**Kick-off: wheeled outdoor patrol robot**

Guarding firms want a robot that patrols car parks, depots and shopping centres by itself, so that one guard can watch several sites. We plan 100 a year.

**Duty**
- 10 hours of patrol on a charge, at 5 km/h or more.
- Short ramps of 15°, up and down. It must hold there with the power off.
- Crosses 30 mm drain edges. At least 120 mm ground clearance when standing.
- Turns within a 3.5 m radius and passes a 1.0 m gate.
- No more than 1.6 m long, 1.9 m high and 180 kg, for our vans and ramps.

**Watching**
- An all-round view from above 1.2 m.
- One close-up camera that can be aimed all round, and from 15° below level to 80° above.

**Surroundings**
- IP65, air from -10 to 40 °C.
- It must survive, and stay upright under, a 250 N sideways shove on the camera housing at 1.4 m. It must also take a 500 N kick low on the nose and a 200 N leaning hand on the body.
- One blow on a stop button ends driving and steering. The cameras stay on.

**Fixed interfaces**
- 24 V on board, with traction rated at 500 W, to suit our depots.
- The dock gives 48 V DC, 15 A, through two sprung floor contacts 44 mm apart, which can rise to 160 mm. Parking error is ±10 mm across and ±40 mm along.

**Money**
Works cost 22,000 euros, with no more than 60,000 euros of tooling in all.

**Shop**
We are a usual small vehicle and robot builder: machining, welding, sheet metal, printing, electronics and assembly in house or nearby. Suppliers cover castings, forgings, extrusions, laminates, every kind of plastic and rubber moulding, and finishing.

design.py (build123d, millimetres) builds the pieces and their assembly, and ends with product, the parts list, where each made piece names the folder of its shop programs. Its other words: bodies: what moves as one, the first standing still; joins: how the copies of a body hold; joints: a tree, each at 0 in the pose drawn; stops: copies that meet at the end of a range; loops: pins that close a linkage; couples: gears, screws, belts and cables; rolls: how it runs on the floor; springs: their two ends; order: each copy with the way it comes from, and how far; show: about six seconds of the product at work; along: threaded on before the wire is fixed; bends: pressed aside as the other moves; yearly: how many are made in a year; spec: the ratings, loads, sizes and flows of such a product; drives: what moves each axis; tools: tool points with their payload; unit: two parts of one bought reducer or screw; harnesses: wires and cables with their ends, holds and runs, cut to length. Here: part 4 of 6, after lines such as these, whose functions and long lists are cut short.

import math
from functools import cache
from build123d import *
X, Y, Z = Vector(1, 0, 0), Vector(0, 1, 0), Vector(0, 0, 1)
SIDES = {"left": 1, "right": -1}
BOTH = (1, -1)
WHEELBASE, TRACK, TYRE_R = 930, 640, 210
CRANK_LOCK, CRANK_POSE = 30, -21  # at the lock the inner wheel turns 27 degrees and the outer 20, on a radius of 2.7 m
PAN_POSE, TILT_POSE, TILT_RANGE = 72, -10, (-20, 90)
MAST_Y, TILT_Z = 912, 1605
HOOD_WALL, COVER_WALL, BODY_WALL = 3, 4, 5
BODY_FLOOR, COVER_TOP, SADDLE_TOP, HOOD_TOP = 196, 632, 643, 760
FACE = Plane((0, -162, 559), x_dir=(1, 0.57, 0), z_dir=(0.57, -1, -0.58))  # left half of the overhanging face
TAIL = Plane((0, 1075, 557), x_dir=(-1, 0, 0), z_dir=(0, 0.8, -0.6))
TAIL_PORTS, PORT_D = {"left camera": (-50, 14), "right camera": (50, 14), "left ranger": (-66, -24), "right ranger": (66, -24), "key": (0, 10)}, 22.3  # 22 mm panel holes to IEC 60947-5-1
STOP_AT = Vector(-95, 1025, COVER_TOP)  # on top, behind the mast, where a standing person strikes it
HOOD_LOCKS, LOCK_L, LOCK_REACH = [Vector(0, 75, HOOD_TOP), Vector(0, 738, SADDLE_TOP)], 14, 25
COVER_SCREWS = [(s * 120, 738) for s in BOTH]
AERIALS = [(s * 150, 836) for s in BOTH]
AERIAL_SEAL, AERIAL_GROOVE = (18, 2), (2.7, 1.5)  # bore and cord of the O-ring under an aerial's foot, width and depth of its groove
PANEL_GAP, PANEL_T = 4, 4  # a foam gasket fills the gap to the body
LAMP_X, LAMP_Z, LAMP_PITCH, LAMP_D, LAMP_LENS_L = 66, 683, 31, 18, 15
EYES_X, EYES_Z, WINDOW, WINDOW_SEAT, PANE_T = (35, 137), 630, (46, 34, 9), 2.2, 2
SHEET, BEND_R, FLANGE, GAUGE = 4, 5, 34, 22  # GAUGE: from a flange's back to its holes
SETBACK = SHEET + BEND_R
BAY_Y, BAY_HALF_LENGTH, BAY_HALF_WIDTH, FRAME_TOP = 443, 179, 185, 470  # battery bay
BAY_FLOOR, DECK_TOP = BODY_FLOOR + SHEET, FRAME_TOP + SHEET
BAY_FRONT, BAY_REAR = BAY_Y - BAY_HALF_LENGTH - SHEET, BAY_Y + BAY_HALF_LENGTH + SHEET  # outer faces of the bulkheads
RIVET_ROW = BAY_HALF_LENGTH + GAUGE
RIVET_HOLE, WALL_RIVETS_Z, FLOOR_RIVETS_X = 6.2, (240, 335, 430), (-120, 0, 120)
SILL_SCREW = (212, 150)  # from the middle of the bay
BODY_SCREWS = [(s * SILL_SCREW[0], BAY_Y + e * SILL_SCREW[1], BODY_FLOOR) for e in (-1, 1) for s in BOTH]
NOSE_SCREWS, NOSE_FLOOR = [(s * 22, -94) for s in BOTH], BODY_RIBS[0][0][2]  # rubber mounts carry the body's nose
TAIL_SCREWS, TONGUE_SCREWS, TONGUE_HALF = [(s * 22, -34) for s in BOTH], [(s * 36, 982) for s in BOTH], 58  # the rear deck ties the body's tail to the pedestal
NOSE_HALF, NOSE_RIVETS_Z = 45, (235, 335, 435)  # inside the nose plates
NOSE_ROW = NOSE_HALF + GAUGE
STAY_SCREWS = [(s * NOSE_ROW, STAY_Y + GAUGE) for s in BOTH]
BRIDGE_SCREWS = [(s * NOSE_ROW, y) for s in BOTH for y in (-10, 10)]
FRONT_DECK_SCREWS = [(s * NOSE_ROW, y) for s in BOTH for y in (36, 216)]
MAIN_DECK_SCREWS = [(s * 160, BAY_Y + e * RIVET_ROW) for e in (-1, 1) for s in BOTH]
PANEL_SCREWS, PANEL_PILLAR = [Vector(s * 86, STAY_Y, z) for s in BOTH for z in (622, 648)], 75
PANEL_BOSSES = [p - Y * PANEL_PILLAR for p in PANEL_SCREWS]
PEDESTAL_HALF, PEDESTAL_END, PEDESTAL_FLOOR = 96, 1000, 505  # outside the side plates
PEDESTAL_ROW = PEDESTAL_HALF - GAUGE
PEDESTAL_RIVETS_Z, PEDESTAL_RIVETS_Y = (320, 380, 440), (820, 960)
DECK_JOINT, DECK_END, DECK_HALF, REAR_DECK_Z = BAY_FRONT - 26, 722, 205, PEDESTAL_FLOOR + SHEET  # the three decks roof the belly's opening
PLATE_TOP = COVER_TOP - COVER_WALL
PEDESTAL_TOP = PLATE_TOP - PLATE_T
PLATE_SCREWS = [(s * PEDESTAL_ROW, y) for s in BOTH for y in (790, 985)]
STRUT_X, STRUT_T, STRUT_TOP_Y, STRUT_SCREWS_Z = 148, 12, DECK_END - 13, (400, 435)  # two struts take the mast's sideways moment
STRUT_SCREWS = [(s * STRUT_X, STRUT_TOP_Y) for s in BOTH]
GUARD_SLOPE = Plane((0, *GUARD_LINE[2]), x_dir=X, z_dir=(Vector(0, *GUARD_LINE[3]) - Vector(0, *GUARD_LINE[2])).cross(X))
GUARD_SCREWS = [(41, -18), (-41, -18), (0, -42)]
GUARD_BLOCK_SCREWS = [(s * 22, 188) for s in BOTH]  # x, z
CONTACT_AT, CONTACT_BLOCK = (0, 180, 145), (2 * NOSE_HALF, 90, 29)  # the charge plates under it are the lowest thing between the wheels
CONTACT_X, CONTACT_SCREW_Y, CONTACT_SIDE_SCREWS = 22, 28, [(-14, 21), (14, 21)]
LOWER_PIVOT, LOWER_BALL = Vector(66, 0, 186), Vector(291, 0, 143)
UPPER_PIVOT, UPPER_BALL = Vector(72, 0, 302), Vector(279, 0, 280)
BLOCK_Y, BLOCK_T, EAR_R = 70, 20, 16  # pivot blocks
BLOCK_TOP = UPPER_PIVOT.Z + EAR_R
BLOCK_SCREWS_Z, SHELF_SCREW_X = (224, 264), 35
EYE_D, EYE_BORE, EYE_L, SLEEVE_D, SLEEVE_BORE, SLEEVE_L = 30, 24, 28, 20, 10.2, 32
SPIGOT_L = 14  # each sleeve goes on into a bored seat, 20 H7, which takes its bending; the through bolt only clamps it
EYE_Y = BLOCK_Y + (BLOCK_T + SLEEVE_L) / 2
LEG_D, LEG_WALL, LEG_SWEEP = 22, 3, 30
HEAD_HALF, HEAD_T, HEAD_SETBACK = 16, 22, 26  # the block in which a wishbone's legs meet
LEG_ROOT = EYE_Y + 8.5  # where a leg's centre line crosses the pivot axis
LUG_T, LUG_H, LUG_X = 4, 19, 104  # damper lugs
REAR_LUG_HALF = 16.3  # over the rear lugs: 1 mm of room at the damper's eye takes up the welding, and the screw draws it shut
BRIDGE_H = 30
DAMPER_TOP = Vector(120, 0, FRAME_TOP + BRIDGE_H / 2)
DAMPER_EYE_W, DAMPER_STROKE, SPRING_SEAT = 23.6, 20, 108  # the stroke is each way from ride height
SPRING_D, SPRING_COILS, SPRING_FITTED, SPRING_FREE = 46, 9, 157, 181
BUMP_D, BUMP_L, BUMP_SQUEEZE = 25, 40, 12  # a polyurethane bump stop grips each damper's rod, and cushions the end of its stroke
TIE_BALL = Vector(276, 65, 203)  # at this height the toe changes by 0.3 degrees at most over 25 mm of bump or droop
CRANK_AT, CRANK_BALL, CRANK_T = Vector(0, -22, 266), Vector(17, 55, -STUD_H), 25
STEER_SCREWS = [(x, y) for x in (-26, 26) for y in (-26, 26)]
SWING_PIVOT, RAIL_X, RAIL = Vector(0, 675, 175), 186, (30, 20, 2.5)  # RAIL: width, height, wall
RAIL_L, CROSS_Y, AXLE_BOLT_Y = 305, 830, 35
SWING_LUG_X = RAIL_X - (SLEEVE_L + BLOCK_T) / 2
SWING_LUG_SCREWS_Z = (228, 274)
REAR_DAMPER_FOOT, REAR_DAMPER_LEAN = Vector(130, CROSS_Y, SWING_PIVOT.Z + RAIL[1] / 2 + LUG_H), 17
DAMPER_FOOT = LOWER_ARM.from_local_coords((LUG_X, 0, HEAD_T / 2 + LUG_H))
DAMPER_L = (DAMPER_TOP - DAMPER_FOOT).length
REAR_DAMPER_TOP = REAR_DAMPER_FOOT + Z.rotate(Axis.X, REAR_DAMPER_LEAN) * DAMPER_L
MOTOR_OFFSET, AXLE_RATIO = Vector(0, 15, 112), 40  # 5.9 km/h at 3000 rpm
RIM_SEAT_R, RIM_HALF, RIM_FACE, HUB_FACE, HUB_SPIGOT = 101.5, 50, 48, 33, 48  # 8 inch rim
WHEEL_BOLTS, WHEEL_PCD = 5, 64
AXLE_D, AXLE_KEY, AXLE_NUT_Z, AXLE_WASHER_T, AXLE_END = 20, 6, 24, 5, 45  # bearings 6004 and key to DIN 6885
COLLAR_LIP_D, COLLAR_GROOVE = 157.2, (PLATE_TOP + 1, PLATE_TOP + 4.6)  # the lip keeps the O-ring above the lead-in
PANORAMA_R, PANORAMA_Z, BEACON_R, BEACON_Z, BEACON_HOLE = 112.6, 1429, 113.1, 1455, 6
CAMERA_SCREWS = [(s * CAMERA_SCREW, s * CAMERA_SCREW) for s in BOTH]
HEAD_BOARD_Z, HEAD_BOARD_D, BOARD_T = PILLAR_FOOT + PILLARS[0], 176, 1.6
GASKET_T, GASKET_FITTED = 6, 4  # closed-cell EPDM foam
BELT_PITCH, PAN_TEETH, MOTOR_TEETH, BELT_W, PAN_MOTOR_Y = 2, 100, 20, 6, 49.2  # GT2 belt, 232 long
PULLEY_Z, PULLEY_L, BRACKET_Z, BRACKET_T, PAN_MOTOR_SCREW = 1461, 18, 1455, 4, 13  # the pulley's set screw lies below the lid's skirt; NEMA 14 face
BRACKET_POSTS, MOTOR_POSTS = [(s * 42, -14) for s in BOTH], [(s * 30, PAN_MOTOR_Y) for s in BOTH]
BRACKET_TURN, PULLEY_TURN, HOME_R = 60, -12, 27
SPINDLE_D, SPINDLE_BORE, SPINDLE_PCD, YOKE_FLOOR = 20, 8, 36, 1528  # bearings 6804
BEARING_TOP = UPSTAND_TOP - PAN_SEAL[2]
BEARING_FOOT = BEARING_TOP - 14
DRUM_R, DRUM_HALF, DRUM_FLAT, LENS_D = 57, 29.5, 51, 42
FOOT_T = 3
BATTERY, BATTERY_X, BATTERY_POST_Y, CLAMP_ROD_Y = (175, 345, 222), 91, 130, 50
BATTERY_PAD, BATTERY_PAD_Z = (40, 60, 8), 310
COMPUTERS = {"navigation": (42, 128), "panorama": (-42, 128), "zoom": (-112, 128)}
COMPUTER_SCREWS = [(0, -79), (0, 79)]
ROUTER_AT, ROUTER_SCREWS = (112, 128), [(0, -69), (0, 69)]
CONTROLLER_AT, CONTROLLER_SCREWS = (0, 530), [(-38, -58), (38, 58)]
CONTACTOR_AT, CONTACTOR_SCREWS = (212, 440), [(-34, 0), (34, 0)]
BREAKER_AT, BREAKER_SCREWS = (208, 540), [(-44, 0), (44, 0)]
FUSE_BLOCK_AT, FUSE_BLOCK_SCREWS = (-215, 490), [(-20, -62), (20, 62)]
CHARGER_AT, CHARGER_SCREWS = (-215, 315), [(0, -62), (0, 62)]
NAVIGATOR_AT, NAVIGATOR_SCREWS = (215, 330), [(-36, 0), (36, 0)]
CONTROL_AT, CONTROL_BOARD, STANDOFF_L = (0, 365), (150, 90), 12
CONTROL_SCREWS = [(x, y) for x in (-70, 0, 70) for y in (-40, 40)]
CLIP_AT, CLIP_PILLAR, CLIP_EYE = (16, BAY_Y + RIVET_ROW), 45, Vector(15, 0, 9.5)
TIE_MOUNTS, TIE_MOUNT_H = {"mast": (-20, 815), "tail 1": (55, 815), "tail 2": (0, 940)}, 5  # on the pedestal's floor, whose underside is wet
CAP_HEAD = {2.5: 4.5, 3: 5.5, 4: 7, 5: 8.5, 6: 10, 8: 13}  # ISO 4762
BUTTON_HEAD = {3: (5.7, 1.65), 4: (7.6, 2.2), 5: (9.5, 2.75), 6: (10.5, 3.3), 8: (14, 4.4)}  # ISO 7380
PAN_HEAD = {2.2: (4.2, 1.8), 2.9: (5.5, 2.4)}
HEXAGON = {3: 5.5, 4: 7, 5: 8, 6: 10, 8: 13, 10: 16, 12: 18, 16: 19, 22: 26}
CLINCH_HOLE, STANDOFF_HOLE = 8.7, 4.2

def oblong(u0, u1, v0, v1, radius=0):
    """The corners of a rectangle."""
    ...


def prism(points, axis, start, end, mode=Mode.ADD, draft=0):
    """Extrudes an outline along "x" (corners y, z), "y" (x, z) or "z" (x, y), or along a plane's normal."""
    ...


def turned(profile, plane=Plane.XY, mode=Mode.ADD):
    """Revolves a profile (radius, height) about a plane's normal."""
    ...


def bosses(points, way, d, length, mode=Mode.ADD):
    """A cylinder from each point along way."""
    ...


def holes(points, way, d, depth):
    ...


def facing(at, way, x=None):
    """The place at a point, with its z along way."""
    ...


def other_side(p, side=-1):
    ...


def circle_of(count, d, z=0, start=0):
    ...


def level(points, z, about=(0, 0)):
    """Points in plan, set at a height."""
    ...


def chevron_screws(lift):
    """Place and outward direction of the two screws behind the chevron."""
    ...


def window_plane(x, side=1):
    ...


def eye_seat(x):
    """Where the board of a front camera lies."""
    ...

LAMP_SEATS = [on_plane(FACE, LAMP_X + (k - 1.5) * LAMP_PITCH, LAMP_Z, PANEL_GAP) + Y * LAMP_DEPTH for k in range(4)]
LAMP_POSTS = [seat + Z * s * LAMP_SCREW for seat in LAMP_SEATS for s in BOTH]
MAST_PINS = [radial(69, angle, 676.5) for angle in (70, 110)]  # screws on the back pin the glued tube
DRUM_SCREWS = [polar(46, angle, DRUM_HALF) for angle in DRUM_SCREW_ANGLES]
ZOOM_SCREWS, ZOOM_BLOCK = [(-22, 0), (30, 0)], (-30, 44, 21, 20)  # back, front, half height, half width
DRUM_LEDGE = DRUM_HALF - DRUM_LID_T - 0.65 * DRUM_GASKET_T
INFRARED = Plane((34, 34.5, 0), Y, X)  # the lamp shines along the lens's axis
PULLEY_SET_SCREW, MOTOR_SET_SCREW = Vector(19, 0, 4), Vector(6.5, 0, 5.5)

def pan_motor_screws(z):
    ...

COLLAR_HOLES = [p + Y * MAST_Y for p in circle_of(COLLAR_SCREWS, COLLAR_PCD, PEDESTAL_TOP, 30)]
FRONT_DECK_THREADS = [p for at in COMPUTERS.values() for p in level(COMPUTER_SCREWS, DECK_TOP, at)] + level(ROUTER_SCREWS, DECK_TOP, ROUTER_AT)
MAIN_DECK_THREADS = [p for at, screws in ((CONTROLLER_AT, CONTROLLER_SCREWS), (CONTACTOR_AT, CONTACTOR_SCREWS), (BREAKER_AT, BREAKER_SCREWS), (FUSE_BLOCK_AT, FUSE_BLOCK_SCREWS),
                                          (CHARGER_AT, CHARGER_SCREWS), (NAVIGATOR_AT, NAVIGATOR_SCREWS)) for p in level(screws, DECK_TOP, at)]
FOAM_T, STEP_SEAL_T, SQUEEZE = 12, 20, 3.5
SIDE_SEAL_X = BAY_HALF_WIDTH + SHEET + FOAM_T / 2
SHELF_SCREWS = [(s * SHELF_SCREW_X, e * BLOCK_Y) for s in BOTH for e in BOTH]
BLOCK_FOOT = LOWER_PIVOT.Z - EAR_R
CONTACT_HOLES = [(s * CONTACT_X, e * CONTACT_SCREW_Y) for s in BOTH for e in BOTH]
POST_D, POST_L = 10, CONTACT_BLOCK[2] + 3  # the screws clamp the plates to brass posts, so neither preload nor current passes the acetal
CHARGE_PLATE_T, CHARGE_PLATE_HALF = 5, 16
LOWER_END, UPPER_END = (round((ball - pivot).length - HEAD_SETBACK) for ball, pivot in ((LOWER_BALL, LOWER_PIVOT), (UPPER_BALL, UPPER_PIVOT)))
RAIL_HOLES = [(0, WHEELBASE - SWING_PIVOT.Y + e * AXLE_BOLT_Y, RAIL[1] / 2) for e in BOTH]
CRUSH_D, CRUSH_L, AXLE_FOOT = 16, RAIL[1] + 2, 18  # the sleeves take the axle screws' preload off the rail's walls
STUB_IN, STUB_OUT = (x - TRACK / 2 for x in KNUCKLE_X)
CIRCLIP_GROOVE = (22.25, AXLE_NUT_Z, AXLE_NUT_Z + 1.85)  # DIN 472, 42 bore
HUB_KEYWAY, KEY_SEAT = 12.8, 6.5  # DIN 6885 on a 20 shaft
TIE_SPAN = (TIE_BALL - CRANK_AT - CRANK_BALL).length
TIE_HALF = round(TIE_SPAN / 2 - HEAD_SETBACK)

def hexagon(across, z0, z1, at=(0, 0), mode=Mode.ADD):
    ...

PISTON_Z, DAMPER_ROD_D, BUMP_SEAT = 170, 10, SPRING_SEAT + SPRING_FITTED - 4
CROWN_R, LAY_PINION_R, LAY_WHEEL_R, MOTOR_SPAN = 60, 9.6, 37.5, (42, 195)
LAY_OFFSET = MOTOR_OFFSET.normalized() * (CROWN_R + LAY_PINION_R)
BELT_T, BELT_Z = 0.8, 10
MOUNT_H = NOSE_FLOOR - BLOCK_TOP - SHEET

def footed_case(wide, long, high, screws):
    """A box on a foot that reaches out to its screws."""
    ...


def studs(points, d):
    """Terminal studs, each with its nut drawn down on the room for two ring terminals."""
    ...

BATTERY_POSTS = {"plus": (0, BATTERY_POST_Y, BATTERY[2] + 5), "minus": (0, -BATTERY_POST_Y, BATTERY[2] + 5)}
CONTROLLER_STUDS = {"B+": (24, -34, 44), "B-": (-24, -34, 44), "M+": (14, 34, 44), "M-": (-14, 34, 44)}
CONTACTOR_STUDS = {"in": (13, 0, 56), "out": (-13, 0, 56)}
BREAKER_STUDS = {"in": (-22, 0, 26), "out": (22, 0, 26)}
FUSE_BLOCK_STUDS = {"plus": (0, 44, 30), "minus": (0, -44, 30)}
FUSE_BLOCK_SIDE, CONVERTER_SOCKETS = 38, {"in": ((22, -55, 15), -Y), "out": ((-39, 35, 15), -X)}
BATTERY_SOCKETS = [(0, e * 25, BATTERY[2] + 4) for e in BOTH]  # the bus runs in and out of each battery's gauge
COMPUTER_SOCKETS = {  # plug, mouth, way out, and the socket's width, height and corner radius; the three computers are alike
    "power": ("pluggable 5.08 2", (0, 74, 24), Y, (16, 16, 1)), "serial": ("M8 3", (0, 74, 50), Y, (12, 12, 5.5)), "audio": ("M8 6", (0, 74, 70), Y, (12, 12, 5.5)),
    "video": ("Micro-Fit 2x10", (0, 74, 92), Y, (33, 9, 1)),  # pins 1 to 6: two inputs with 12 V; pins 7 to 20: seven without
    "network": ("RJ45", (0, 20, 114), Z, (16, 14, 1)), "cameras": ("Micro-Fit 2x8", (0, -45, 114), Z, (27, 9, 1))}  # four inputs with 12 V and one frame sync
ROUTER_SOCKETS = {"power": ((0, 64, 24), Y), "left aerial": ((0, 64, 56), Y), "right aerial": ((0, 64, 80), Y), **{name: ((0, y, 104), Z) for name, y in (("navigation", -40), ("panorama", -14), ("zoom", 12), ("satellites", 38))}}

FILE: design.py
def make_battery():
    wide, long, high = BATTERY
    with BuildPart() as battery:
        prism(oblong(-wide / 2, wide / 2, -long / 2, long / 2, 8), "z", 0, high)
        chamfer(battery.edges().group_by(Axis.Z)[0], 2)
        for e in BOTH:  # carrying handles
            prism(oblong(-60, 60, e * 96 - 14, e * 96 + 14, 6), "z", high - 30, high - 6, Mode.SUBTRACT)
            prism(oblong(-60, 60, e * 76 - 14, e * 76 + 14, 6), "z", high - 30, high, Mode.SUBTRACT)
        bosses(BATTERY_POSTS.values(), -Z, 22, 5)
        studs(BATTERY_POSTS.values(), 8)
        bosses(BATTERY_SOCKETS, -Z, 12, 4)
    return battery.part


def make_computer():
    with BuildPart() as computer:
        footed_case(34, 140, 110, COMPUTER_SCREWS)
        with GridLocations(0, 10, 1, 13):
            Box(46, 3, 110, align=(Align.CENTER, Align.CENTER, Align.MIN))
        for _, at, way, (wide, high, corner) in COMPUTER_SOCKETS.values():
            prism(oblong(-wide / 2, wide / 2, -high / 2, high / 2, corner), Plane(at, X, way), -7, 0)
    return computer.part


def make_router():
    with BuildPart() as router:
        footed_case(36, 120, 100, ROUTER_SCREWS)
        for at, way in ROUTER_SOCKETS.values():
            bosses([at], -way, 16, 4)
    return router.part


def make_traction_controller():
    with BuildPart() as controller:
        footed_case(92, 102, 44, CONTROLLER_SCREWS)
        studs(CONTROLLER_STUDS.values(), 6)
    return controller.part


def make_contactor():
    with BuildPart() as contactor:
        footed_case(52, 42, 56, CONTACTOR_SCREWS)
        studs(CONTACTOR_STUDS.values(), 6)
    return contactor.part


def make_main_breaker():
    with BuildPart() as breaker:
        footed_case(72, 48, 26, BREAKER_SCREWS)
        prism(oblong(-10, 10, -22, 22, 2), "z", 26, 38)
        prism(oblong(-3, 3, -4, 18, 2), "z", 38, 45)  # off lever
        studs(BREAKER_STUDS.values(), 6)
    return breaker.part


def make_fuse_block():
    with BuildPart() as block:
        footed_case(2 * FUSE_BLOCK_SIDE, 110, 30, FUSE_BLOCK_SCREWS)
        with Locations((0, 0, 33)), GridLocations(30, 16, 2, 3):
            Box(19, 5, 6)
        studs(FUSE_BLOCK_STUDS.values(), 6)
    return block.part


def make_charge_converter():
    with BuildPart() as converter:
        footed_case(78, 110, 30, CHARGER_SCREWS)
        with Locations((0, 0, 36)), GridLocations(10, 0, 8, 1):
            Box(3, 100, 12)
    return converter.part


def make_satellite_receiver():
    with BuildPart() as receiver:
        footed_case(56, 60, 26, NAVIGATOR_SCREWS)
        turned([(0, 26), (25, 26), (24, 40, 8), (0, 41)])
    return receiver.part


# ================================================================ Standard parts
def make_ring(bore, d, length):
    """A washer, spacer, bearing ring or plain round part, standing on z = 0."""
    with BuildPart() as part:
        turned(oblong(bore / 2, d / 2, 0, length))
    return part.part


def make_o_ring(bore, cord):
    with BuildPart() as seal:
        Torus((bore + cord) / 2, cord / 2)
    return seal.part


def shank(d, length):
    edge = min(0.12 * d, 0.6)
    return [(0, -length), (d / 2 - edge, -length), (d / 2, edge - length)]


def make_cap_screw(d, length):
    r = CAP_HEAD[d] / 2
    with BuildPart() as screw:
        turned([*shank(d, length), (d / 2, 0), (r, 0), (r, 0.9 * d), (0.9 * r, d), (0, d)])
        hexagon(0.8 * d, 0.45 * d, d, mode=Mode.SUBTRACT)
    return screw.part


def make_button_screw(d, length):
    across, high = BUTTON_HEAD[d]
    with BuildPart() as screw:
        turned([*shank(d, length), (d / 2, 0), (across / 2, 0), (across / 2, 0.2 * high), (0.4 * across, 0.65 * high), (0.23 * across, high), (0, high)])
        hexagon(0.62 * d, 0.4 * high, high, mode=Mode.SUBTRACT)
    return screw.part


def make_sunk_screw(d, length):
    with BuildPart() as screw:
        turned([*shank(d, length), (d / 2, -0.62 * d), (1.12 * d, 0), (0, 0)])
        hexagon(0.62 * d, -0.44 * d, 0, mode=Mode.SUBTRACT)
    return screw.part


def make_hex_bolt(d, length):
    with BuildPart() as bolt:
        turned([*shank(d, length), (d / 2, 0), (0, 0)])
        hexagon(HEXAGON[d], 0, 0.64 * d)
    return bolt.part


def make_tapping_screw(d, length):
    across, high = PAN_HEAD[d]
    with BuildPart() as screw:
        turned([(0, -length), (0.1 * d, -length), (d / 2, 0.8 * d - length), (d / 2, 0), (across / 2, 0), (across / 2, 0.55 * high), (0.33 * across, high), (0, high)])
        hexagon(0.7 * d, 0.45 * high, high, mode=Mode.SUBTRACT)
    return screw.part


def make_nut(d, high, over_insert=0):
    with BuildPart() as nut:
        hexagon(HEXAGON[d], 0, high)
        if over_insert:
            turned([(0, high), (0.47 * HEXAGON[d], high), (0.4 * HEXAGON[d], over_insert), (0, over_insert)])
        holes([(0, 0, 0)], Z, d, 20)
    return nut.part


def make_circlip():  # DIN 472, 42 bore
    with BuildPart() as clip:
        turned(oblong(18, CIRCLIP_GROOVE[0] - 0.05, 0, 1.75))
        prism(oblong(0, 25, -6, 6), "z", 0, 2, Mode.SUBTRACT)
    return clip.part


def make_clinch_nut():
    with BuildPart() as nut:
        turned([(3, -0.9), (CLINCH_HOLE / 2, -0.9), (CLINCH_HOLE / 2, 0), (5.5, 0), (5.5, 4), (3, 4)])
    return nut.part


def make_set_screw(d, length):
    with BuildPart() as screw:
        turned([*shank(d, length), (d / 2, 0), (0, 0)])
    return screw.part


def make_insert(d):
    with BuildPart() as insert:
        turned(oblong(d / 2, d / 2 + 0.5, -6, 0))
    return insert.part


def make_pillar(d, length):
    with BuildPart() as pillar:
        hexagon(HEXAGON[d], 0, length)
        bosses([(0, 0, 0)], -Z, d, 6)
        holes([Z * length], -Z, d, 8)
    return pillar.part


def make_beacon_lens():
    with BuildPart() as lens:
        with BuildSketch():
            Ellipse(8.5, 5)
        extrude(amount=0.8)
        turned([(0, 0), (4, 0), (3.2, 2.6, 2.4), (0, 2.6)])
        bosses([(0, 0, 0)], -Z, BEACON_HOLE - 0.1, 9.5)
    return lens.part


def make_rivet(d, grip):
    head = [(d / 2, 0), (0.875 * d, 0), (0.7 * d, 0.3 * d), (0.4 * d, 0.52 * d), (0, 0.6 * d)]
    with BuildPart() as rivet:
        turned([*head, *((r, -grip - z) for r, z in head[::-1])])
    return rivet.part


# ================================================================ Where the copies stand, in the order in which they are fitted
# Every screw and stud in tapped metal is set with medium thread locker, and inserts are heat-set; the joins mostly leave out the one, and call the other "press"
PLACES, BODIES, JOINS, ORDER = {}, {"frame": []}, [], []
JOINTS, LOOPS, STOPS, SPRINGS, BENDS = [], [], [], [], []
DATUM = [Location()]


def fit(piece, places, way=Z, travel=60, body="frame", join=None):
    """Numbers further copies of a piece, and gives the step that puts them in; join: the copy that holds them, and how."""
    placed = PLACES.setdefault(piece, [])
    names = [f"{piece}-{len(placed) + k + 1}" for k in range(len(places))]
    placed += places
    BODIES.setdefault(body, []).extend(names)
    JOINS.extend([name, *join] for name in names if join)
    return {"put": names, "from": way, "travel": travel}


def fasten(piece, points, way, body="frame", join=None, travel=None):
    """The same for screws, nuts and the like, which come in along their own axis."""
    length = piece.rpartition("x")[2]
    return fit(piece, [facing(p, way) for p in points], way, travel or (float(length) + 3 if length[0].isdigit() else 20), body, join)


def along_path(step, *moves):
    """The same step for a piece that comes in round a corner; the moves lead from its place outward."""
    return {"put": step["put"], "path": list(moves)}


def in_place(step, how):
    """The same step for a belt or a sealant, which needs no way in."""
    return {"put": step["put"], "in_place": how}


def together(*steps):
    """The parts of one bought unit go in at one step."""
    return {**steps[0], "put": [name for step in steps for name in step["put"]]}


def group(name, steps, way=Z, travel=60, **path):
    return [{"group": name, "steps": steps}, {"put": ["@" + name], **(path or {"from": way, "travel": travel})}]


def last(piece, back=0):
    return f"{piece}-{len(PLACES[piece]) - back}"


def spot(place, *points):
    """Points of a placed piece, in the product."""
    return [(place * Pos(p)).position for p in points]


def hinge(name, on, moves, at, axis, **more):
    JOINTS.append({"name": name, "type": "hinge", "on": on, "moves": moves, "at": at, "axis": axis, **more})


def root(error, low, high):
    """The angle between low and high at which a linkage closes."""
    for _ in range(40):
        middle = (low + high) / 2
        low, high = (middle, high) if error(middle) * error(low) > 0 else (low, middle)
    return low


def about(at, axis, angle):
    return Pos(at) * Location((0, 0, 0), axis, angle) * Pos(-at)


def travel_of(pivot, axis, foot, top):
    """The angles of an arm at which its damper meets its stops."""
    return sorted(round(root(lambda a: (spot(about(pivot, axis, a), foot)[0] - top).length - DAMPER_L - s * DAMPER_STROKE, -25, 25), 2) for s in BOTH)


def clinch(points, way, sheet):
    return fasten("Clinch nut", points, way, join=(sheet, "press"), travel=6)


def body_screws(points, way, screw):
    """Limiter, washer and screw at each of these points on the body's wall."""
    return [fasten(piece, [p + way * lift for p in points], way) for piece, lift in (("Limiter", -BODY_WALL), ("Wide washer", 0), (screw, 1.6))]


def bearing(size, place, way, inner, outer, shaft=None, seat=None):
    return together(fit(f"Bearing {size} outer", [place], way, 60, outer, seat and (seat, "press")), fit(f"Bearing {size} inner", [place], way, 60, inner, shaft and (shaft, "press")))


def ball_joint(at, shank, up, body, stud_way, stud_body, kind="Ball"):
    """A ball joint with its jam nut, screwed into a rod's end."""
    return group(f"{kind.lower()} joint {len(PLACES.get(kind + ' socket', [])) + 1}", [
        together(fit(kind + " socket", [facing(at, up - shank * up.dot(shank), shank)], body=body), fit(kind + " stud", [facing(at, stud_way)], body=stud_body)),
        fit(kind + " jam nut", [facing(at + shank * (JAM_GAP[body.split()[1]] - 6), shank, Y.cross(shank).cross(shank))], shank, 30, body)], -shank, 25)


def damper(name, coil, foot, top, across, arm, half, way, travel):
    """A coil-over damper from an arm up to the frame, with its joints; half: half the width over the arm's lugs."""
    # Each eye turns on a steel sleeve of its own, which the screw clamps; eye and sleeve are drawn as one
    along = (top - foot).normalized()
    place = facing(foot, along, across.cross(along))
    unit = together(fit("Damper body", [place], body=name), fit("Damper rod", [place], body=name + " rod"))
    spring = fit(coil, [place * Pos(0, 0, SPRING_SEAT)], body=name)
    bump = fit("Bump stop", [place * Pos(0, 0, BUMP_SEAT - BUMP_L)], body=name + " rod", join=(last("Damper rod"), "press"))
    hinge(name + " eye", arm, name, foot, across)
    JOINTS.append({"name": name + " stroke", "type": "slide", "on": name, "moves": name + " rod", "at": foot, "axis": along, "range": [-DAMPER_STROKE, DAMPER_STROKE]})
    LOOPS.append({"between": [name + " rod", "frame"], "at": top, "axis": across})
    STOPS.extend({"joint": name + " stroke", "at": s * DAMPER_STROKE, "between": unit["put"]} for s in BOTH)
    SPRINGS.append({"copy": last(coil), "from": [name, foot + along * SPRING_SEAT], "to": [name + " rod", foot + along * (SPRING_SEAT + SPRING_FITTED)]})
    BENDS.append([last("Bump stop"), last("Damper body")])
    return [{**together(unit, spring, bump), "from": way, "travel": travel},
            fasten("Screw M8x45", [foot - across * half], -across, arm), fasten("Lock nut M8", [foot + across * half], across, arm)]


def bushes(centre, axis, eye, body, locates):
    """Two bushes in an eye. Flanges in one eye locate the arm; its other eye floats 2 mm each way."""
    return [fasten("Pivot bush" if locates else "Plain bush", [centre + axis * (s * EYE_L / 2)], axis * s, body, (eye, "press")) for s in BOTH]


def pivot_bolt(centre, axis):
    """The sleeve is pushed through an eye's bushes into its seat, and bolted through the block."""
    outer, face = centre + axis * (SLEEVE_L / 2), centre - axis * (SLEEVE_L / 2)
    return [fasten("Pivot sleeve", [face - axis * SPIGOT_L], axis, travel=50), fasten("Pivot washer", [outer], axis, travel=6), fasten("Bolt M10x70", [outer + axis * 2.5], axis),
            fasten("Washer M10", [face - axis * BLOCK_T], -axis), fasten("Lock nut M10", [face - axis * (BLOCK_T + 2)], -axis)]


def wishbone(body, head, pivot, ball, stud_way, knuckle):
    """A welded arm with its bushes and ball joint."""
    out = (ball - pivot).normalized()
    up = out.cross(Y) * math.copysign(1, out.X)
    place = facing(pivot, up, out)
    steps, eyes = [fit(head, [place], body=body)], []
    for s in BOTH if head == "Lower arm head" else ():
        steps.append(fit("Damper lug", [place * Pos(LUG_X, s * (HEAD_HALF - LUG_T / 2), HEAD_T / 2)], up, 30, body, (last(head), "weld")))
    for half in (place, place * Rot(180, 0, 0)):
        across = Plane(half).y_dir
        steps.append(fit("Wishbone leg", [half * Pos(0, LEG_ROOT) * Rot(0, 0, -LEG_SWEEP)], across, 30, body, (last(head), "weld")))
        steps.append(fit("Pivot eye", [facing(pivot + across * (EYE_Y - EYE_L / 2), across)], -out, 30, body, (last("Wishbone leg"), "weld")))
        eyes.append((pivot + across * EYE_Y, across, last("Pivot eye")))
    return steps + [step for eye in eyes for step in bushes(*eye, body, eye[1].Y < 0)] + ball_joint(ball, -out, up * math.copysign(1, stud_way.Z), body, stud_way, knuckle)


def wheel(name, place):
    out = Plane(place).z_dir
    return [*group(name, [fit("Rim", [place], body=name), fit("Tyre", [place], out, 140, name, (last("Rim"), "press"))], out, 130),  # the tyre is levered on, and air seats its beads
            fasten("Screw M8x20", spot(place, *circle_of(WHEEL_BOLTS, WHEEL_PCD, RIM_FACE - 7)), out, name), fit("Hub cap", [place], out, 20, name, (last("Rim"), "snap"))]


def axle_nut(place, z, way, body):
    at, out = spot(place, Z * z)[0], Plane(place).z_dir * way
    return [fasten("Axle washer", [at], out, body, travel=24), fasten("Lock nut M12", [at + out * AXLE_WASHER_T], out, body)]


JAM_GAP = {"lower": (LOWER_BALL - LOWER_PIVOT).length - LOWER_END, "upper": (UPPER_BALL - UPPER_PIVOT).length - UPPER_END, "tie": TIE_SPAN / 2 - TIE_HALF}

# The nose beam, round the steering unit
crank_place, steer_place, contact_place = Pos(CRANK_AT) * Rot(0, 0, CRANK_POSE), Pos(0, CRANK_AT.Y, BLOCK_TOP + SHEET), Pos(CONTACT_AT)
nose = [fit("Pivot block", [Pos(0, -BLOCK_Y) * Rot(0, 0, 180)]), fit("Guard block", DATUM, -Y), fasten("Screw M6x40", [(x, BLOCK_T / 2 - BLOCK_Y, z) for x, z in GUARD_BLOCK_SCREWS], Y),
        *group("steering unit", [
            fit("Steering shelf", [Pos(0, 0, BLOCK_TOP)]), clinch(level(NOSE_SCREWS, BLOCK_TOP), -Z, "Steering shelf-1"),
            together(fit("Steering gearmotor", [steer_place], Z, 70), fit("Steering shaft", [crank_place], body="crank")),
            fasten("Screw M6x16", level(STEER_SCREWS, BLOCK_TOP, (0, CRANK_AT.Y)), -Z), fit("Steering key", [crank_place * Pos(KEY_SEAT, 0, 2)], Plane(crank_place).x_dir, 10, "crank"),
            fit("Steering crank", [crank_place], -Z, 30, "crank"), fasten("Crank washer", [CRANK_AT], -Z, "crank"), fasten("Screw M8x20", [CRANK_AT - Z * 2], -Z, "crank")], Z, 80),
        fit("Pivot block", [Pos(0, BLOCK_Y)], Y), fasten("Button screw M6x16", level(SHELF_SCREWS, BLOCK_TOP + SHEET), Z)]
for side, s in SIDES.items():
    plate = f"{side.title()} nose plate"
    nose += group(plate.lower(), [fit(plate, DATUM), clinch([(x, y, FRAME_TOP - SHEET) for x, y in STAY_SCREWS + BRIDGE_SCREWS + FRONT_DECK_SCREWS if x * s > 0], -Z, last(plate))], X * s)
    nose.append(fasten("Button screw M8x20", [(s * (NOSE_HALF + SHEET), e * BLOCK_Y, z) for e in BOTH for z in BLOCK_SCREWS_Z], X * s))

# The mast's pedestal
pedestal = [fit("Pedestal floor", DATUM), clinch(level(TONGUE_SCREWS, PEDESTAL_FLOOR), -Z, "Pedestal floor-1")]
for side, s in SIDES.items():
    plate = f"{side.title()} pedestal side"
    pedestal += group(plate.lower(), [fit(plate, DATUM), clinch([(x, y, PEDESTAL_TOP - SHEET) for x, y in PLATE_SCREWS if x * s > 0], -Z, last(plate))], X * s)
    pedestal.append(fasten("Rivet 6x8", [(s * PEDESTAL_HALF, y, PEDESTAL_FLOOR + GAUGE) for y in PEDESTAL_RIVETS_Y], X * s))
    if s > 0:
        pedestal.append(fit("Damper bar", [facing(other_side(REAR_DAMPER_TOP, 0), X)], -X, 40))

# The battery bay
ORDER.extend([fit("Battery tray", [Pos(0, BAY_Y)]), clinch([(0, BAY_Y + e * CLAMP_ROD_Y, BODY_FLOOR) for e in BOTH], -Z, "Battery tray-1")])
for end, e, beam, row, heights in (("Front", -1, ("nose beam", nose), NOSE_ROW, NOSE_RIVETS_Z), ("Rear", 1, ("pedestal", pedestal), PEDESTAL_ROW, PEDESTAL_RIVETS_Z)):
    turn, line = Rot(0, 0, 90 - 90 * e), BAY_Y + e * RIVET_ROW
    ORDER += group(f"{end.lower()} bulkhead", [fit(f"{end} bulkhead", [Pos(0, BAY_Y + e * BAY_HALF_LENGTH) * turn]), clinch([(x, y, FRAME_TOP - SHEET) for x, y in MAIN_DECK_SCREWS if y == line], -Z, f"{end} bulkhead-1")], Y * e)
    ORDER += [fasten("Rivet 6x8", [(s * (BAY_HALF_WIDTH + SHEET), line, z) for z in WALL_RIVETS_Z], X * s) for s in BOTH]
    ORDER += group(f"{end.lower()} sill", [fit("Sill plate", [Pos(0, BAY_Y, BODY_FLOOR) * turn]), clinch([(s * SILL_SCREW[0], BAY_Y + e * SILL_SCREW[1], BODY_FLOOR - SHEET) for s in BOTH], -Z, last("Sill plate"))], -Z)
    ORDER += [fasten("Rivet 6x12", [(x, line, BODY_FLOOR - SHEET) for x in FLOOR_RIVETS_X], -Z), *group(*beam, Y * e),
              fasten("Rivet 6x8", [(s * row, BAY_Y + e * BAY_HALF_LENGTH, z) for s in BOTH for z in heights], Y * -e)]
for s, end in zip(BOTH, ("Rear", "Front")):
    ORDER += [fit("Battery pad", [facing((s * BAY_HALF_WIDTH, BAY_Y, BATTERY_PAD_Z), X * -s, Y)], X * -s, 10, join=("Battery tray-1", "glue")),
              fit("Battery pad", [facing((e * 117, BAY_Y + s * BAY_HALF_LENGTH, BATTERY_PAD_Z), Y * -s, X) for e in BOTH], Y * -s, 10, join=(f"{end} bulkhead-1", "glue")),
              fit("Battery pad", [facing((BATTERY_PAD[2] / 2, BAY_Y + s * (BAY_HALF_LENGTH - BATTERY_PAD[0] / 2), BATTERY_PAD_Z), -X, Y)], Y * -s, 10, join=(f"{end} bulkhead-1", "glue")),
              in_place(fit("Corner plug", [Pos(e * (BAY_HALF_WIDTH - SETBACK / 2), BAY_Y + s * (BAY_HALF_LENGTH + SETBACK / 2), z) for e in BOTH for z in (BAY_FLOOR + SETBACK / 2, FRAME_TOP - SETBACK / 2)],
                           join=(f"{end} bulkhead-1", "glue")), "poured")]
ORDER += [fit("Mast strut", [Pos(s * STRUT_X, 0) for s in BOTH], Y, 20), fasten("Button screw M6x16", [(s * STRUT_X, BAY_REAR - SHEET, z) for s in BOTH for z in STRUT_SCREWS_Z], -Y)]
# The lock nut on one screw of each plate clamps that plate's ring terminal.
ORDER += group("charge contacts", [fit("Contact block", [contact_place]), fasten("Charge post", spot(contact_place, *CONTACT_HOLES), Z, travel=30), fit("Charge plate", [contact_place * Pos(s * CONTACT_X, 0) for s in BOTH], -Z),
                                   fasten("Sunk screw M5x55", spot(contact_place, *level(CONTACT_HOLES, -CHARGE_PLATE_T)), -Z), fasten("Nut M5", spot(contact_place, *level(CONTACT_HOLES, POST_L)), Z),
                                   fasten("Lock nut M5", spot(contact_place, *level(CONTACT_HOLES[::2], POST_L + 7.5)), Z)], -Z)
ORDER += [fasten("Button screw M6x16", spot(contact_place, *((s * (NOSE_HALF + SHEET), y, z) for y, z in CONTACT_SIDE_SCREWS)), X * s) for s in BOTH]

# Swing arm, transaxle and rear wheels
axle = Vector(0, WHEELBASE, TYRE_R)
motor = axle + MOTOR_OFFSET
swing = [fit("Cross tube", [Pos(0, CROSS_Y, SWING_PIVOT.Z)], body="swing arm")]
for s in BOTH:
    swing += [fit("Damper lug", [Pos(s * REAR_DAMPER_FOOT.X + e * (REAR_LUG_HALF - LUG_T / 2), CROSS_Y, REAR_DAMPER_FOOT.Z - LUG_H) * Rot(0, 0, 90)], Z, 30, "swing arm", ("Cross tube-1", "weld")) for e in BOTH]
    swing.append(fit("Swing rail", [Pos(SWING_PIVOT + X * s * RAIL_X)], X * s, 30, "swing arm", ("Cross tube-1", "weld")))
    swing.append(fasten("Crush sleeve", spot(Pos(SWING_PIVOT + X * s * RAIL_X), *RAIL_HOLES), -Z, "swing arm", (last("Swing rail"), "weld"), 25))
    swing.append(fit("Pivot eye", [facing(SWING_PIVOT + X * s * (RAIL_X - EYE_L / 2), X * s)], -Y, 30, "swing arm", (last("Swing rail"), "weld")))
for back, s in zip((1, 0), BOTH):
    swing += bushes(SWING_PIVOT + X * s * RAIL_X, X * s, last("Pivot eye", back), "swing arm", s > 0)
ORDER += [*(fit(f"{side.title()} swing lug", [Pos(s * SWING_LUG_X, 0)], Y) for side, s in SIDES.items()),
          fasten("Button screw M8x20", [(s * SWING_LUG_X, BAY_REAR - SHEET, z) for s in BOTH for z in SWING_LUG_SCREWS_Z], -Y),
          *group("swing arm", swing, -Z), *(step for s in BOTH for step in pivot_bolt(SWING_PIVOT + X * s * RAIL_X, X * s))]
hinge("swing", "frame", "swing arm", SWING_PIVOT, X, range=travel_of(SWING_PIVOT, X, REAR_DAMPER_FOOT, REAR_DAMPER_TOP))
for side, s in SIDES.items():
    top = other_side(REAR_DAMPER_TOP, s)
    ORDER += [*damper(f"{side} rear damper", "Rear spring", other_side(REAR_DAMPER_FOOT, s), top, X * -s, "swing arm", REAR_LUG_HALF, Y, 80), fasten("Screw M8x45", [top + X * s * DAMPER_EYE_W / 2], X * s, join=("Damper bar-1", "glue"))]  # thread locker
rear_wheels = {side: facing(axle + X * s * TRACK / 2, X * s, -Y) for side, s in SIDES.items()}
ORDER.append(together(fit("Axle case", [Pos(axle)], Z, 40, "swing arm"), fit("Traction stator", [Pos(motor)], body="swing arm"), fit("Traction rotor", [Pos(motor)], body="traction rotor"),
                      fit("Traction brake", [Pos(motor + X * MOTOR_SPAN[1])], body="swing arm"), fit("Traction encoder", [Pos(motor + X * (MOTOR_SPAN[1] + 28))], body="swing arm"),
                      fit("Layshaft", [Pos(axle + LAY_OFFSET)], body="layshaft"), fit("Differential", [Pos(axle)], body="differential"),
                      *(fit("Half shaft", [place], body=f"{side} rear wheel") for side, place in rear_wheels.items())))
axle_bolts = [(s * RAIL_X, WHEELBASE + e * AXLE_BOLT_Y) for s in BOTH for e in BOTH]
sleeve_end = SWING_PIVOT.Z + RAIL[1] / 2 - CRUSH_L
ORDER += [fasten("Washer M8", level(axle_bolts, sleeve_end), -Z, "swing arm"), fasten("Screw M8x40", level(axle_bolts, sleeve_end - 1.6), -Z, "swing arm")]
for name, at in (("differential", axle), ("layshaft", axle + LAY_OFFSET), ("traction rotor", motor)):
    hinge(name, "swing arm", name, at, X)
for side, place in rear_wheels.items():
    name = f"{side} rear wheel"
    ORDER += [fit("Axle key", [place * Pos(KEY_SEAT, 0, -10)], -Y, 10, name), fit("Rear hub", [place], X * SIDES[side], 65, name), *axle_nut(place, AXLE_NUT_Z, 1, name), *wheel(name, place)]
    hinge(name, "swing arm", name, place.position, X)

# Front corners
for side, s in SIDES.items():
    lower, upper, knuckle, rod, name = (f"{side} {link}" for link in ("lower arm", "upper arm", "knuckle", "tie rod", "front wheel"))
    low_pivot, low_ball, top_pivot, top_ball, foot, top = (other_side(p, s) for p in (LOWER_PIVOT, LOWER_BALL, UPPER_PIVOT, UPPER_BALL, DAMPER_FOOT, DAMPER_TOP))
    kingpin, inner = (top_ball - low_ball).normalized(), spot(crank_place, other_side(CRANK_BALL, s))[0]
    steer = about(low_ball, kingpin, root(lambda a: (spot(about(low_ball, kingpin, a), other_side(TIE_BALL, s))[0] - inner).length - TIE_SPAN, -40, 40))
    up, outer, place = Plane(steer).z_dir, spot(steer, other_side(TIE_BALL, s))[0], steer * facing((s * TRACK / 2, 0, TYRE_R), X * s, Z)
    out, along = Plane(place).z_dir, (outer - inner).normalized()
    ORDER += group(f"{side} corner", [
        fit(f"{side.title()} knuckle", [steer * Pos(0, 0, TYRE_R)], body=knuckle), fit("Stub axle", [place], out, 65, knuckle), *axle_nut(place, STUB_IN, -1, knuckle),
        *group(lower, wishbone(lower, "Lower arm head", low_pivot, low_ball, up, knuckle), -up, 25),
        *group(upper, wishbone(upper, "Upper arm head", top_pivot, top_ball, -up, knuckle), up, 25)], X * s)
    ORDER += [step for pivot in (low_pivot, top_pivot) for e in BOTH for step in pivot_bolt(pivot + Y * e * EYE_Y, Y * e)]
    ORDER += group(rod, [fit("Tie rod", [facing((inner + outer) / 2, along)], body=rod), *ball_joint(inner, along, Z, rod, Z, "crank"), *ball_joint(outer, -along, Z, rod, up, knuckle, "Fine ball")],
                   path=[Z * -18, Y * 8 * s, X * 125 * s, Y * 110, X * 320 * s])
    *strut, nut = damper(f"{side} front damper", "Front spring", foot, top, Y, lower, HEAD_HALF, (top - foot).normalized(), 140)
    ORDER += [*strut, along_path(nut, Y * 16, Y * 110 - Z * 8, X * 320 * s)]
    ORDER += group(f"{side} front hub", [
        fit("Front hub", [place], body=name), bearing(6004, place * Pos(0, 0, -12), out, knuckle, name, seat=last("Front hub")),
        fit("Outer spacer", [place], out, 45, name), fit("Inner spacer", [place], out, 45, knuckle),
        bearing(6004, place * Pos(0, 0, 12), out, knuckle, name, seat=last("Front hub")), fit("Circlip", [place * Pos(0, 0, AXLE_NUT_Z)], out, 20, name)], out, 65)
    ORDER += [*axle_nut(place, AXLE_NUT_Z, 1, knuckle), *wheel(name, place)]
    hinge(lower, "frame", lower, low_pivot, Y * -s, range=travel_of(low_pivot, Y * -s, foot, top), holds_by="load")  # the road lifts it, and its spring returns it
    hinge(upper, "frame", upper, top_pivot, Y * -s)
    JOINTS += [{"name": knuckle, "type": "ball", "on": lower, "moves": knuckle, "at": low_ball, "axis": kingpin}, {"name": rod, "type": "ball", "on": "crank", "moves": rod, "at": inner, "axis": Z}]
    LOOPS += [{"between": [upper, knuckle], "type": "ball", "at": top_ball, "axis": kingpin}, {"between": [rod, knuckle], "type": "ball", "at": outer, "axis": up}]
    hinge(name, knuckle, name, place.position, out * s)
ORDER += [fit("Damper bridge", [Pos(0, 0, FRAME_TOP)]), fasten("Screw M6x40", level(BRIDGE_SCREWS, FRAME_TOP + BRIDGE_H), Z),
          *(fasten(piece, [other_side(DAMPER_TOP, s) + way * 20 for s in BOTH], way) for piece, way in (("Screw M8x55", -Y), ("Lock nut M8", Y)))]
JOINTS.insert(0, {"name": "steering", "type": "hinge", "on": "frame", "moves": "crank", "at": CRANK_AT, "axis": Z, "range": [-CRANK_LOCK - CRANK_POSE, CRANK_LOCK - CRANK_POSE]})

# Guard, batteries and body
battery_places = [Pos(s * BATTERY_X, BAY_Y, BAY_FLOOR) * Rot(0, 0, 90 - 90 * s) for s in BOTH]
clamp_rods, battery_top = [(0, BAY_Y + e * CLAMP_ROD_Y) for e in BOTH], BAY_FLOOR + BATTERY[2]
tail_places = {name: Location(TAIL) * Pos(p) for name, p in TAIL_PORTS.items()}

ORDER += [fit("Skid plate", [Pos(0, 0, BLOCK_FOOT)], -Z), fasten("Button screw M6x16", level(SHELF_SCREWS, BLOCK_FOOT - SHEET), -Z),
          fit("Nose guard", DATUM, -Y), fasten("Button screw M6x16", spot(Location(GUARD_SLOPE), *GUARD_SCREWS), GUARD_SLOPE.z_dir),
          fit("Battery", battery_places, Z, 300), fasten("Clamp rod", level(clamp_rods, battery_top + 14), Z, travel=260), fit("Battery clamp", [Pos(0, BAY_Y, battery_top)]),
          fasten("Lock nut M6", level(clamp_rods, battery_top + SHEET), Z),
          fasten("Body mount", level(NOSE_SCREWS, NOSE_FLOOR - MOUNT_H), Z), fit("End seal", DATUM, Y, join=("Pedestal floor-1", "glue")),
          fit("Tie mount", [Pos(*at, REAR_DECK_Z) for at in TIE_MOUNTS.values()], Z, 20, join=("Pedestal floor-1", "glue")),
          *group("body", [
              fit("Body", DATUM), fit("Chevron", DATUM, -Y - Z * 0.5, 30),
              *(fasten(piece, [at], -way) for piece, lift in (("Small washer", 0), ("Tapping screw 2.9x13", 0.8)) for at, way in chevron_screws(-BODY_WALL - lift)),
              *group("rear deck", [
                  fit("Rear deck", DATUM), clinch(spot(Location(TAIL), *level(TAIL_SCREWS, -BODY_WALL - SHEET)), -TAIL.z_dir, "Rear deck-1"),
                  fit("Wing seal", [Pos(s * SIDE_SEAL_X, 0) for s in BOTH], -Z, join=("Rear deck-1", "glue")),
                  fit("Tail seal", [Pos(0, 0, REAR_DECK_Z + SHEET + FOAM_T / 2) * Rot(0, turn, 0) for turn in (0, 180)], join=("Rear deck-1", "glue"))], path=[Z * 5, Y * -60, Z * 200]),
              *body_screws(spot(Location(TAIL), *TAIL_SCREWS), TAIL.z_dir, "Button screw M6x16"),
              *(fit(piece, [tail_places[f"{side} {kind}"] for side in SIDES], TAIL.z_dir, 40) for piece, kind in (("Barrel camera", "camera"), ("Ranger", "ranger"))),
              fit("Key switch", [tail_places["key"]], TAIL.z_dir, 40), fit("Panel nut", [place * Pos(0, 0, -BODY_WALL - 4) for place in tail_places.values()], -TAIL.z_dir, 34)], Z, 450),
          *body_screws([Vector(p) + Z * BODY_WALL for p in BODY_SCREWS], Z, "Button screw M6x16"), *body_screws(level(NOSE_SCREWS, NOSE_FLOOR + BODY_WALL), Z, "Button screw M6x12"),
          fasten("Wide washer", level(TONGUE_SCREWS, REAR_DECK_Z + SHEET), Z), fasten("Button screw M6x16", level(TONGUE_SCREWS, REAR_DECK_Z + SHEET + 1.6), Z),
          fit("Side seal", [Pos(s * SIDE_SEAL_X, 0) for s in BOTH], Z, 330, join=("Battery tray-1", "glue"))]

# Decks: each lifts out with its units once its leads are unplugged; the batteries lie under the main deck.
case_place, clip_place = Pos(*CONTROL_AT, DECK_TOP), Pos(*CLIP_AT, DECK_TOP + CLIP_PILLAR)
control_place = Pos(*CONTROL_AT, FRAME_TOP + STANDOFF_L)
deck_units = {"Traction controller": CONTROLLER_AT, "Contactor": CONTACTOR_AT, "Main breaker": BREAKER_AT, "Fuse block": FUSE_BLOCK_AT, "Charge converter": CHARGER_AT, "Satellite receiver": NAVIGATOR_AT}
ORDER += [*group("main deck", [
              fit("Main deck", DATUM), fit("Standoff", [Pos(p) for p in level(CONTROL_SCREWS, FRAME_TOP, CONTROL_AT)], -Z, 20, join=("Main deck-1", "press")),
              *(fit(piece, [Pos(*at, DECK_TOP)]) for piece, at in deck_units.items()), fasten("Screw M4x8", [p + Z * FOOT_T for p in MAIN_DECK_THREADS], Z),
              fit("Control board", [control_place]), fasten("Button screw M3x6", spot(control_place, *level(CONTROL_SCREWS, BOARD_T)), Z),
              fit("Cover gasket", [case_place], join=("Main deck-1", "glue")), *(fit(f"{end} cable seal", [case_place], join=("Cover gasket-1", "glue")) for end in ("Front", "Rear")),
              fasten("Clip pillar", level([CLIP_AT], DECK_TOP), Z), fit("Cable clip", [clip_place]), fasten("Screw M4x8", spot(clip_place, Z * 2), Z)], Z, 220),
          fasten("Button screw M6x16", level(MAIN_DECK_SCREWS, DECK_TOP), Z),
          along_path(fit("Step seal", [Pos(0, 0, DECK_TOP)], join=("Main deck-1", "glue")), Z * 5, Y * -4, Z * 70, Y * -50, Z * 150),
          along_path(fit("Step seal", [Pos(0, 0, DECK_TOP + STEP_SEAL_T)], join=("Step seal-1", "glue")), Y * -4, Z * 55, Y * -50, Z * 150),
          fit("Rear lead seal", [Pos(0, 0, DECK_TOP)], join=("Main deck-1", "glue")),
          *group("front deck", [  # its nose is hooked under the body's face, and it is swung down
              fit("Front deck", DATUM), fit("Nose seal", DATUM, -Z, join=("Front deck-1", "glue")),
              in_place(fit("Cap bead", DATUM, join=("Front deck-1", "glue")), "poured"), fit("Bridge cap", DATUM, join=("Cap bead-1", "glue")),
              fit("Hood post", [Pos(0, HOOD_LOCKS[0].Y, DECK_TOP)]), fasten("Screw M6x16", [(0, HOOD_LOCKS[0].Y, FRAME_TOP)], -Z),
              fit("Computer", [Pos(*at, DECK_TOP) for at in COMPUTERS.values()]), fit("Router", [Pos(*ROUTER_AT, DECK_TOP)], Z, 130), fasten("Screw M4x8", [p + Z * FOOT_T for p in FRONT_DECK_THREADS], Z)],
              turn={"at": (0, -185, DECK_TOP), "axis": X, "angle": 24}, path=[Y * 30 + Z * 20, Y * 30 + Z * 40, Y * 70 + Z * 20, Z * 250]),
          fasten("Button screw M6x16", level(FRONT_DECK_SCREWS, DECK_TOP), Z), fit("Front lead seal", [Pos(0, 0, DECK_TOP)], join=("Front deck-1", "glue")),
          fit("Front stay", DATUM, Z, 220), fasten("Button screw M6x16", level(STAY_SCREWS, DECK_TOP + SHEET), Z)]

# Sensor panel
eye_places = [facing(other_side(eye_seat(x), s) + Y * BOARD_T, -Y, X) for s in BOTH for x in EYES_X]
lamp_seats, lamp_posts = ([other_side(p, s) for s in BOTH for p in points] for points in (LAMP_SEATS, LAMP_POSTS))
sensors = [fit("Sensor panel", DATUM), fasten("Insert M4x6", PANEL_BOSSES, Y, join=("Sensor panel-1", "press")), fasten("Panel pillar", PANEL_BOSSES, Y)]
on_panel, gasket_middle = ("Sensor panel-1", "glue"), FACE.offset(PANEL_GAP - GASKET_T / 2)
turned_over = facing(other_side(gasket_middle.origin), -other_side(FACE.z_dir), other_side(FACE.x_dir)) * Location(gasket_middle).inverse()
sensors += [fit("Camera window", [Location(window_plane(x, s).offset(-WINDOW_SEAT)) for s in BOTH for x in EYES_X], -Y, 10, join=on_panel),
            *(fit("Panel gasket", [place], Y, 60, join=on_panel) for place in (*DATUM, turned_over)), fasten("Lamp lens", [p - Y * (LAMP_LENS_L + 1.5) for p in lamp_seats], Y, join=on_panel),
            fit("Lamp board", [facing(p + Y * BOARD_T, -Y, X) for p in lamp_seats], Y, 20), fasten("Tapping screw 2.9x9.5", [p + Y * BOARD_T for p in lamp_posts], Y)]
sensors += [fit("Stereo camera", eye_places, Y, 30), fasten("Tapping screw 2.2x6.5", [other_side(eye_seat(x) + Vector(u, BOARD_T, v), s) for s in BOTH for x in EYES_X for u, v in CAMERA_SCREWS], Y)]
ORDER += [*group("sensor panel", sensors, FACE.z_dir.cross(X).normalized(), 170), fasten("Button screw M4x10", [p + Y * SHEET for p in PANEL_SCREWS], Y)]

# Mast and rear cover
mast = Pos(0, MAST_Y)
ORDER += [*group("mast", [fit("Mast collar", [mast]), fit("Mast tube", [mast], Z, 70, join=("Mast collar-1", "glue")), *(fasten("Button screw M6x16", spot(mast, pin.origin), pin.z_dir) for pin in MAST_PINS),
                          fit("Collar seal", [mast * Pos(0, 0, sum(COLLAR_GROOVE) / 2)], -Z, 10), fit("Mast plate", DATUM, -Z), fasten("Sunk screw M8x20", COLLAR_HOLES, -Z)]),
          fasten("Sunk screw M6x20", level(PLATE_SCREWS + STRUT_SCREWS, PLATE_TOP), Z),
          *group("rear cover", [fit("Rear cover", DATUM), fit("Cover seal", DATUM, -Z, 200, join=("Rear cover-1", "glue")), fasten("Stop button", [STOP_AT], Z, travel=40),
                                fit("Panel nut", [Pos(STOP_AT - Z * (COVER_WALL + 4))], -Z, 34)], Z, 620),
          fasten("Wide washer", level(COVER_SCREWS, COVER_TOP), Z), fasten("Button screw M6x12", level(COVER_SCREWS, COVER_TOP + 1.6), Z),
          fasten("Aerial seal", level(AERIALS, COVER_TOP + AERIAL_GROOVE[1] / 2), Z), fasten("Aerial", level(AERIALS, COVER_TOP), Z)]

# Pan-tilt camera on the head's lid
pan, drive = mast * Rot(0, 0, PAN_POSE), mast * Rot(0, 0, BRACKET_TURN)
tilt_axis = pan * facing(Z * TILT_Z, -X, -Y)
drum, across = tilt_axis * Rot(0, 0, TILT_POSE), Plane(tilt_axis).z_dir
pulley, motor_pulley = pan * Pos(0, 0, PULLEY_Z) * Rot(0, 0, PULLEY_TURN), drive * Pos(0, PAN_MOTOR_Y, PULLEY_Z) * Rot(0, 0, 90)
trunnion = tilt_axis * facing(Z * (5 - DRUM_HALF), -Z, X)
camera = [fit("Camera drum", [drum], body="drum"), bearing(6801, drum * Pos(0, 0, -DRUM_HALF), -across, "yoke", "drum", "Tilt trunnion-1", "Camera drum-1"),
          fit("Tilt seal", [drum * facing(Z * -DRUM_HALF, -Z)], -across, 10, "drum", ("Camera drum-1", "press")), fit("Tilt trunnion", [trunnion], -across, 20, "yoke"),
          fit("Drum gasket", [drum * Pos(0, 0, DRUM_LEDGE)], across, 10, "drum", ("Camera drum-1", "glue")),
          fit("Zoom window", [drum * facing(X * (DRUM_FLAT - 2), X)], Plane(drum).x_dir, 10, "drum", ("Camera drum-1", "glue")),
          fit("Infrared lamp", [drum * Location(INFRARED)], Plane(drum * Location(INFRARED)).z_dir, 10, "drum", ("Camera drum-1", "glue")),
          *group("zoom block", [
              fit("Drum lid", [drum], body="drum"), fit("Zoom camera", [drum], -across, 20, "drum"),
              *(fasten(piece, spot(drum, *level(ZOOM_SCREWS, DRUM_HALF - depth)), across, "drum") for piece, depth in (("Small sealing washer", 7.5), ("Button screw M3x6", 7)))], across),
          fasten("Tapping screw 2.2x6.5", spot(drum * Pos(0, 0, -2), *DRUM_SCREWS), across, "drum")]
lid = [fit("Head lid", [mast]), *(bearing(6804, mast * Pos(0, 0, BEARING_FOOT + z), Z, "yoke", "frame", "Pan spindle-1", "Head lid-1") for z in (0, 7)),
       fit("Pan seal", [mast * Pos(0, 0, BEARING_TOP)], Z, 15, join=("Head lid-1", "press")), fit("Pan spindle", [pan], Z, 70, "yoke"),
       fit("Ring coupling", [pan * Pos(0, 0, PULLEY_Z)], -Z, 12, "yoke", ("Pan spindle-1", "press")), fit("Pan spacer", [pulley * Pos(0, 0, PULLEY_L)], -Z, 45, "yoke"),
       *group("pan pulley", [fit("Pan pulley", [pulley], body="yoke"), fit("Home magnet", [pulley * Pos(0, -HOME_R, BELT_Z - 3.5)], -Z, 10, "yoke", ("Pan pulley-1", "glue"))], -Z, 25),
       fasten("Set screw M4x8", spot(pulley, PULLEY_SET_SCREW - X * 2), Plane(pulley).x_dir, "yoke"),
       *group("pan drive", [
           fit("Motor bracket", [drive]), together(fit("Pan motor", [drive * Pos(0, 0, BRACKET_Z)], -Z, 30), fit("Pan rotor", [motor_pulley * Pos(0, 0, BRACKET_Z - PULLEY_Z)], body="pan rotor")),
           fasten("Button screw M3x8", spot(drive, *pan_motor_screws(BRACKET_Z + BRACKET_T)), Z), fit("Motor pulley", [motor_pulley], Z, 25, "pan rotor"),
           fasten("Set screw M3x4", spot(motor_pulley, MOTOR_SET_SCREW - X * 0.5), Plane(motor_pulley).x_dir, "pan rotor")], -Z, 50),
       in_place(fit("Pan belt", [drive * Pos(0, 0, PULLEY_Z + BELT_Z)]), "wound"), fasten("Screw M4x50", spot(drive, *level(MOTOR_POSTS, BRACKET_Z)), -Z),
       *group("slip ring", [
           fit("Pan bracket", [drive]), together(fit("Slip ring", [drive * Pos(0, 0, BRACKET_Z - 2)], -Z, 25), fit("Slip ring rotor", [mast * Pos(0, 0, BRACKET_Z - 15.9)], body="yoke", join=("Ring coupling-1", "press"))),
           fasten("Tapping screw 2.2x6.5", spot(drive, *circle_of(2, 18, BRACKET_Z - 2)), -Z), fit("Home sensor", [drive * Pos(0, -HOME_R, PULLEY_Z + BELT_Z - 25)], -Z, 20, join=("Pan bracket-1", "glue"))], -Z, 60),
       fasten("Screw M4x50", spot(drive, *level(BRACKET_POSTS, BRACKET_Z)), -Z), fit("Wire seal", [pan * Pos(0, 0, YOKE_FLOOR - 12)], Z, 15, "yoke", ("Pan spindle-1", "press")),
       fit("Yoke frame", [pan], Z, 20, "yoke"), fasten("Button screw M3x8", spot(pan, *circle_of(4, SPINDLE_PCD, YOKE_FLOOR + 3, 45)), Z, "yoke"),
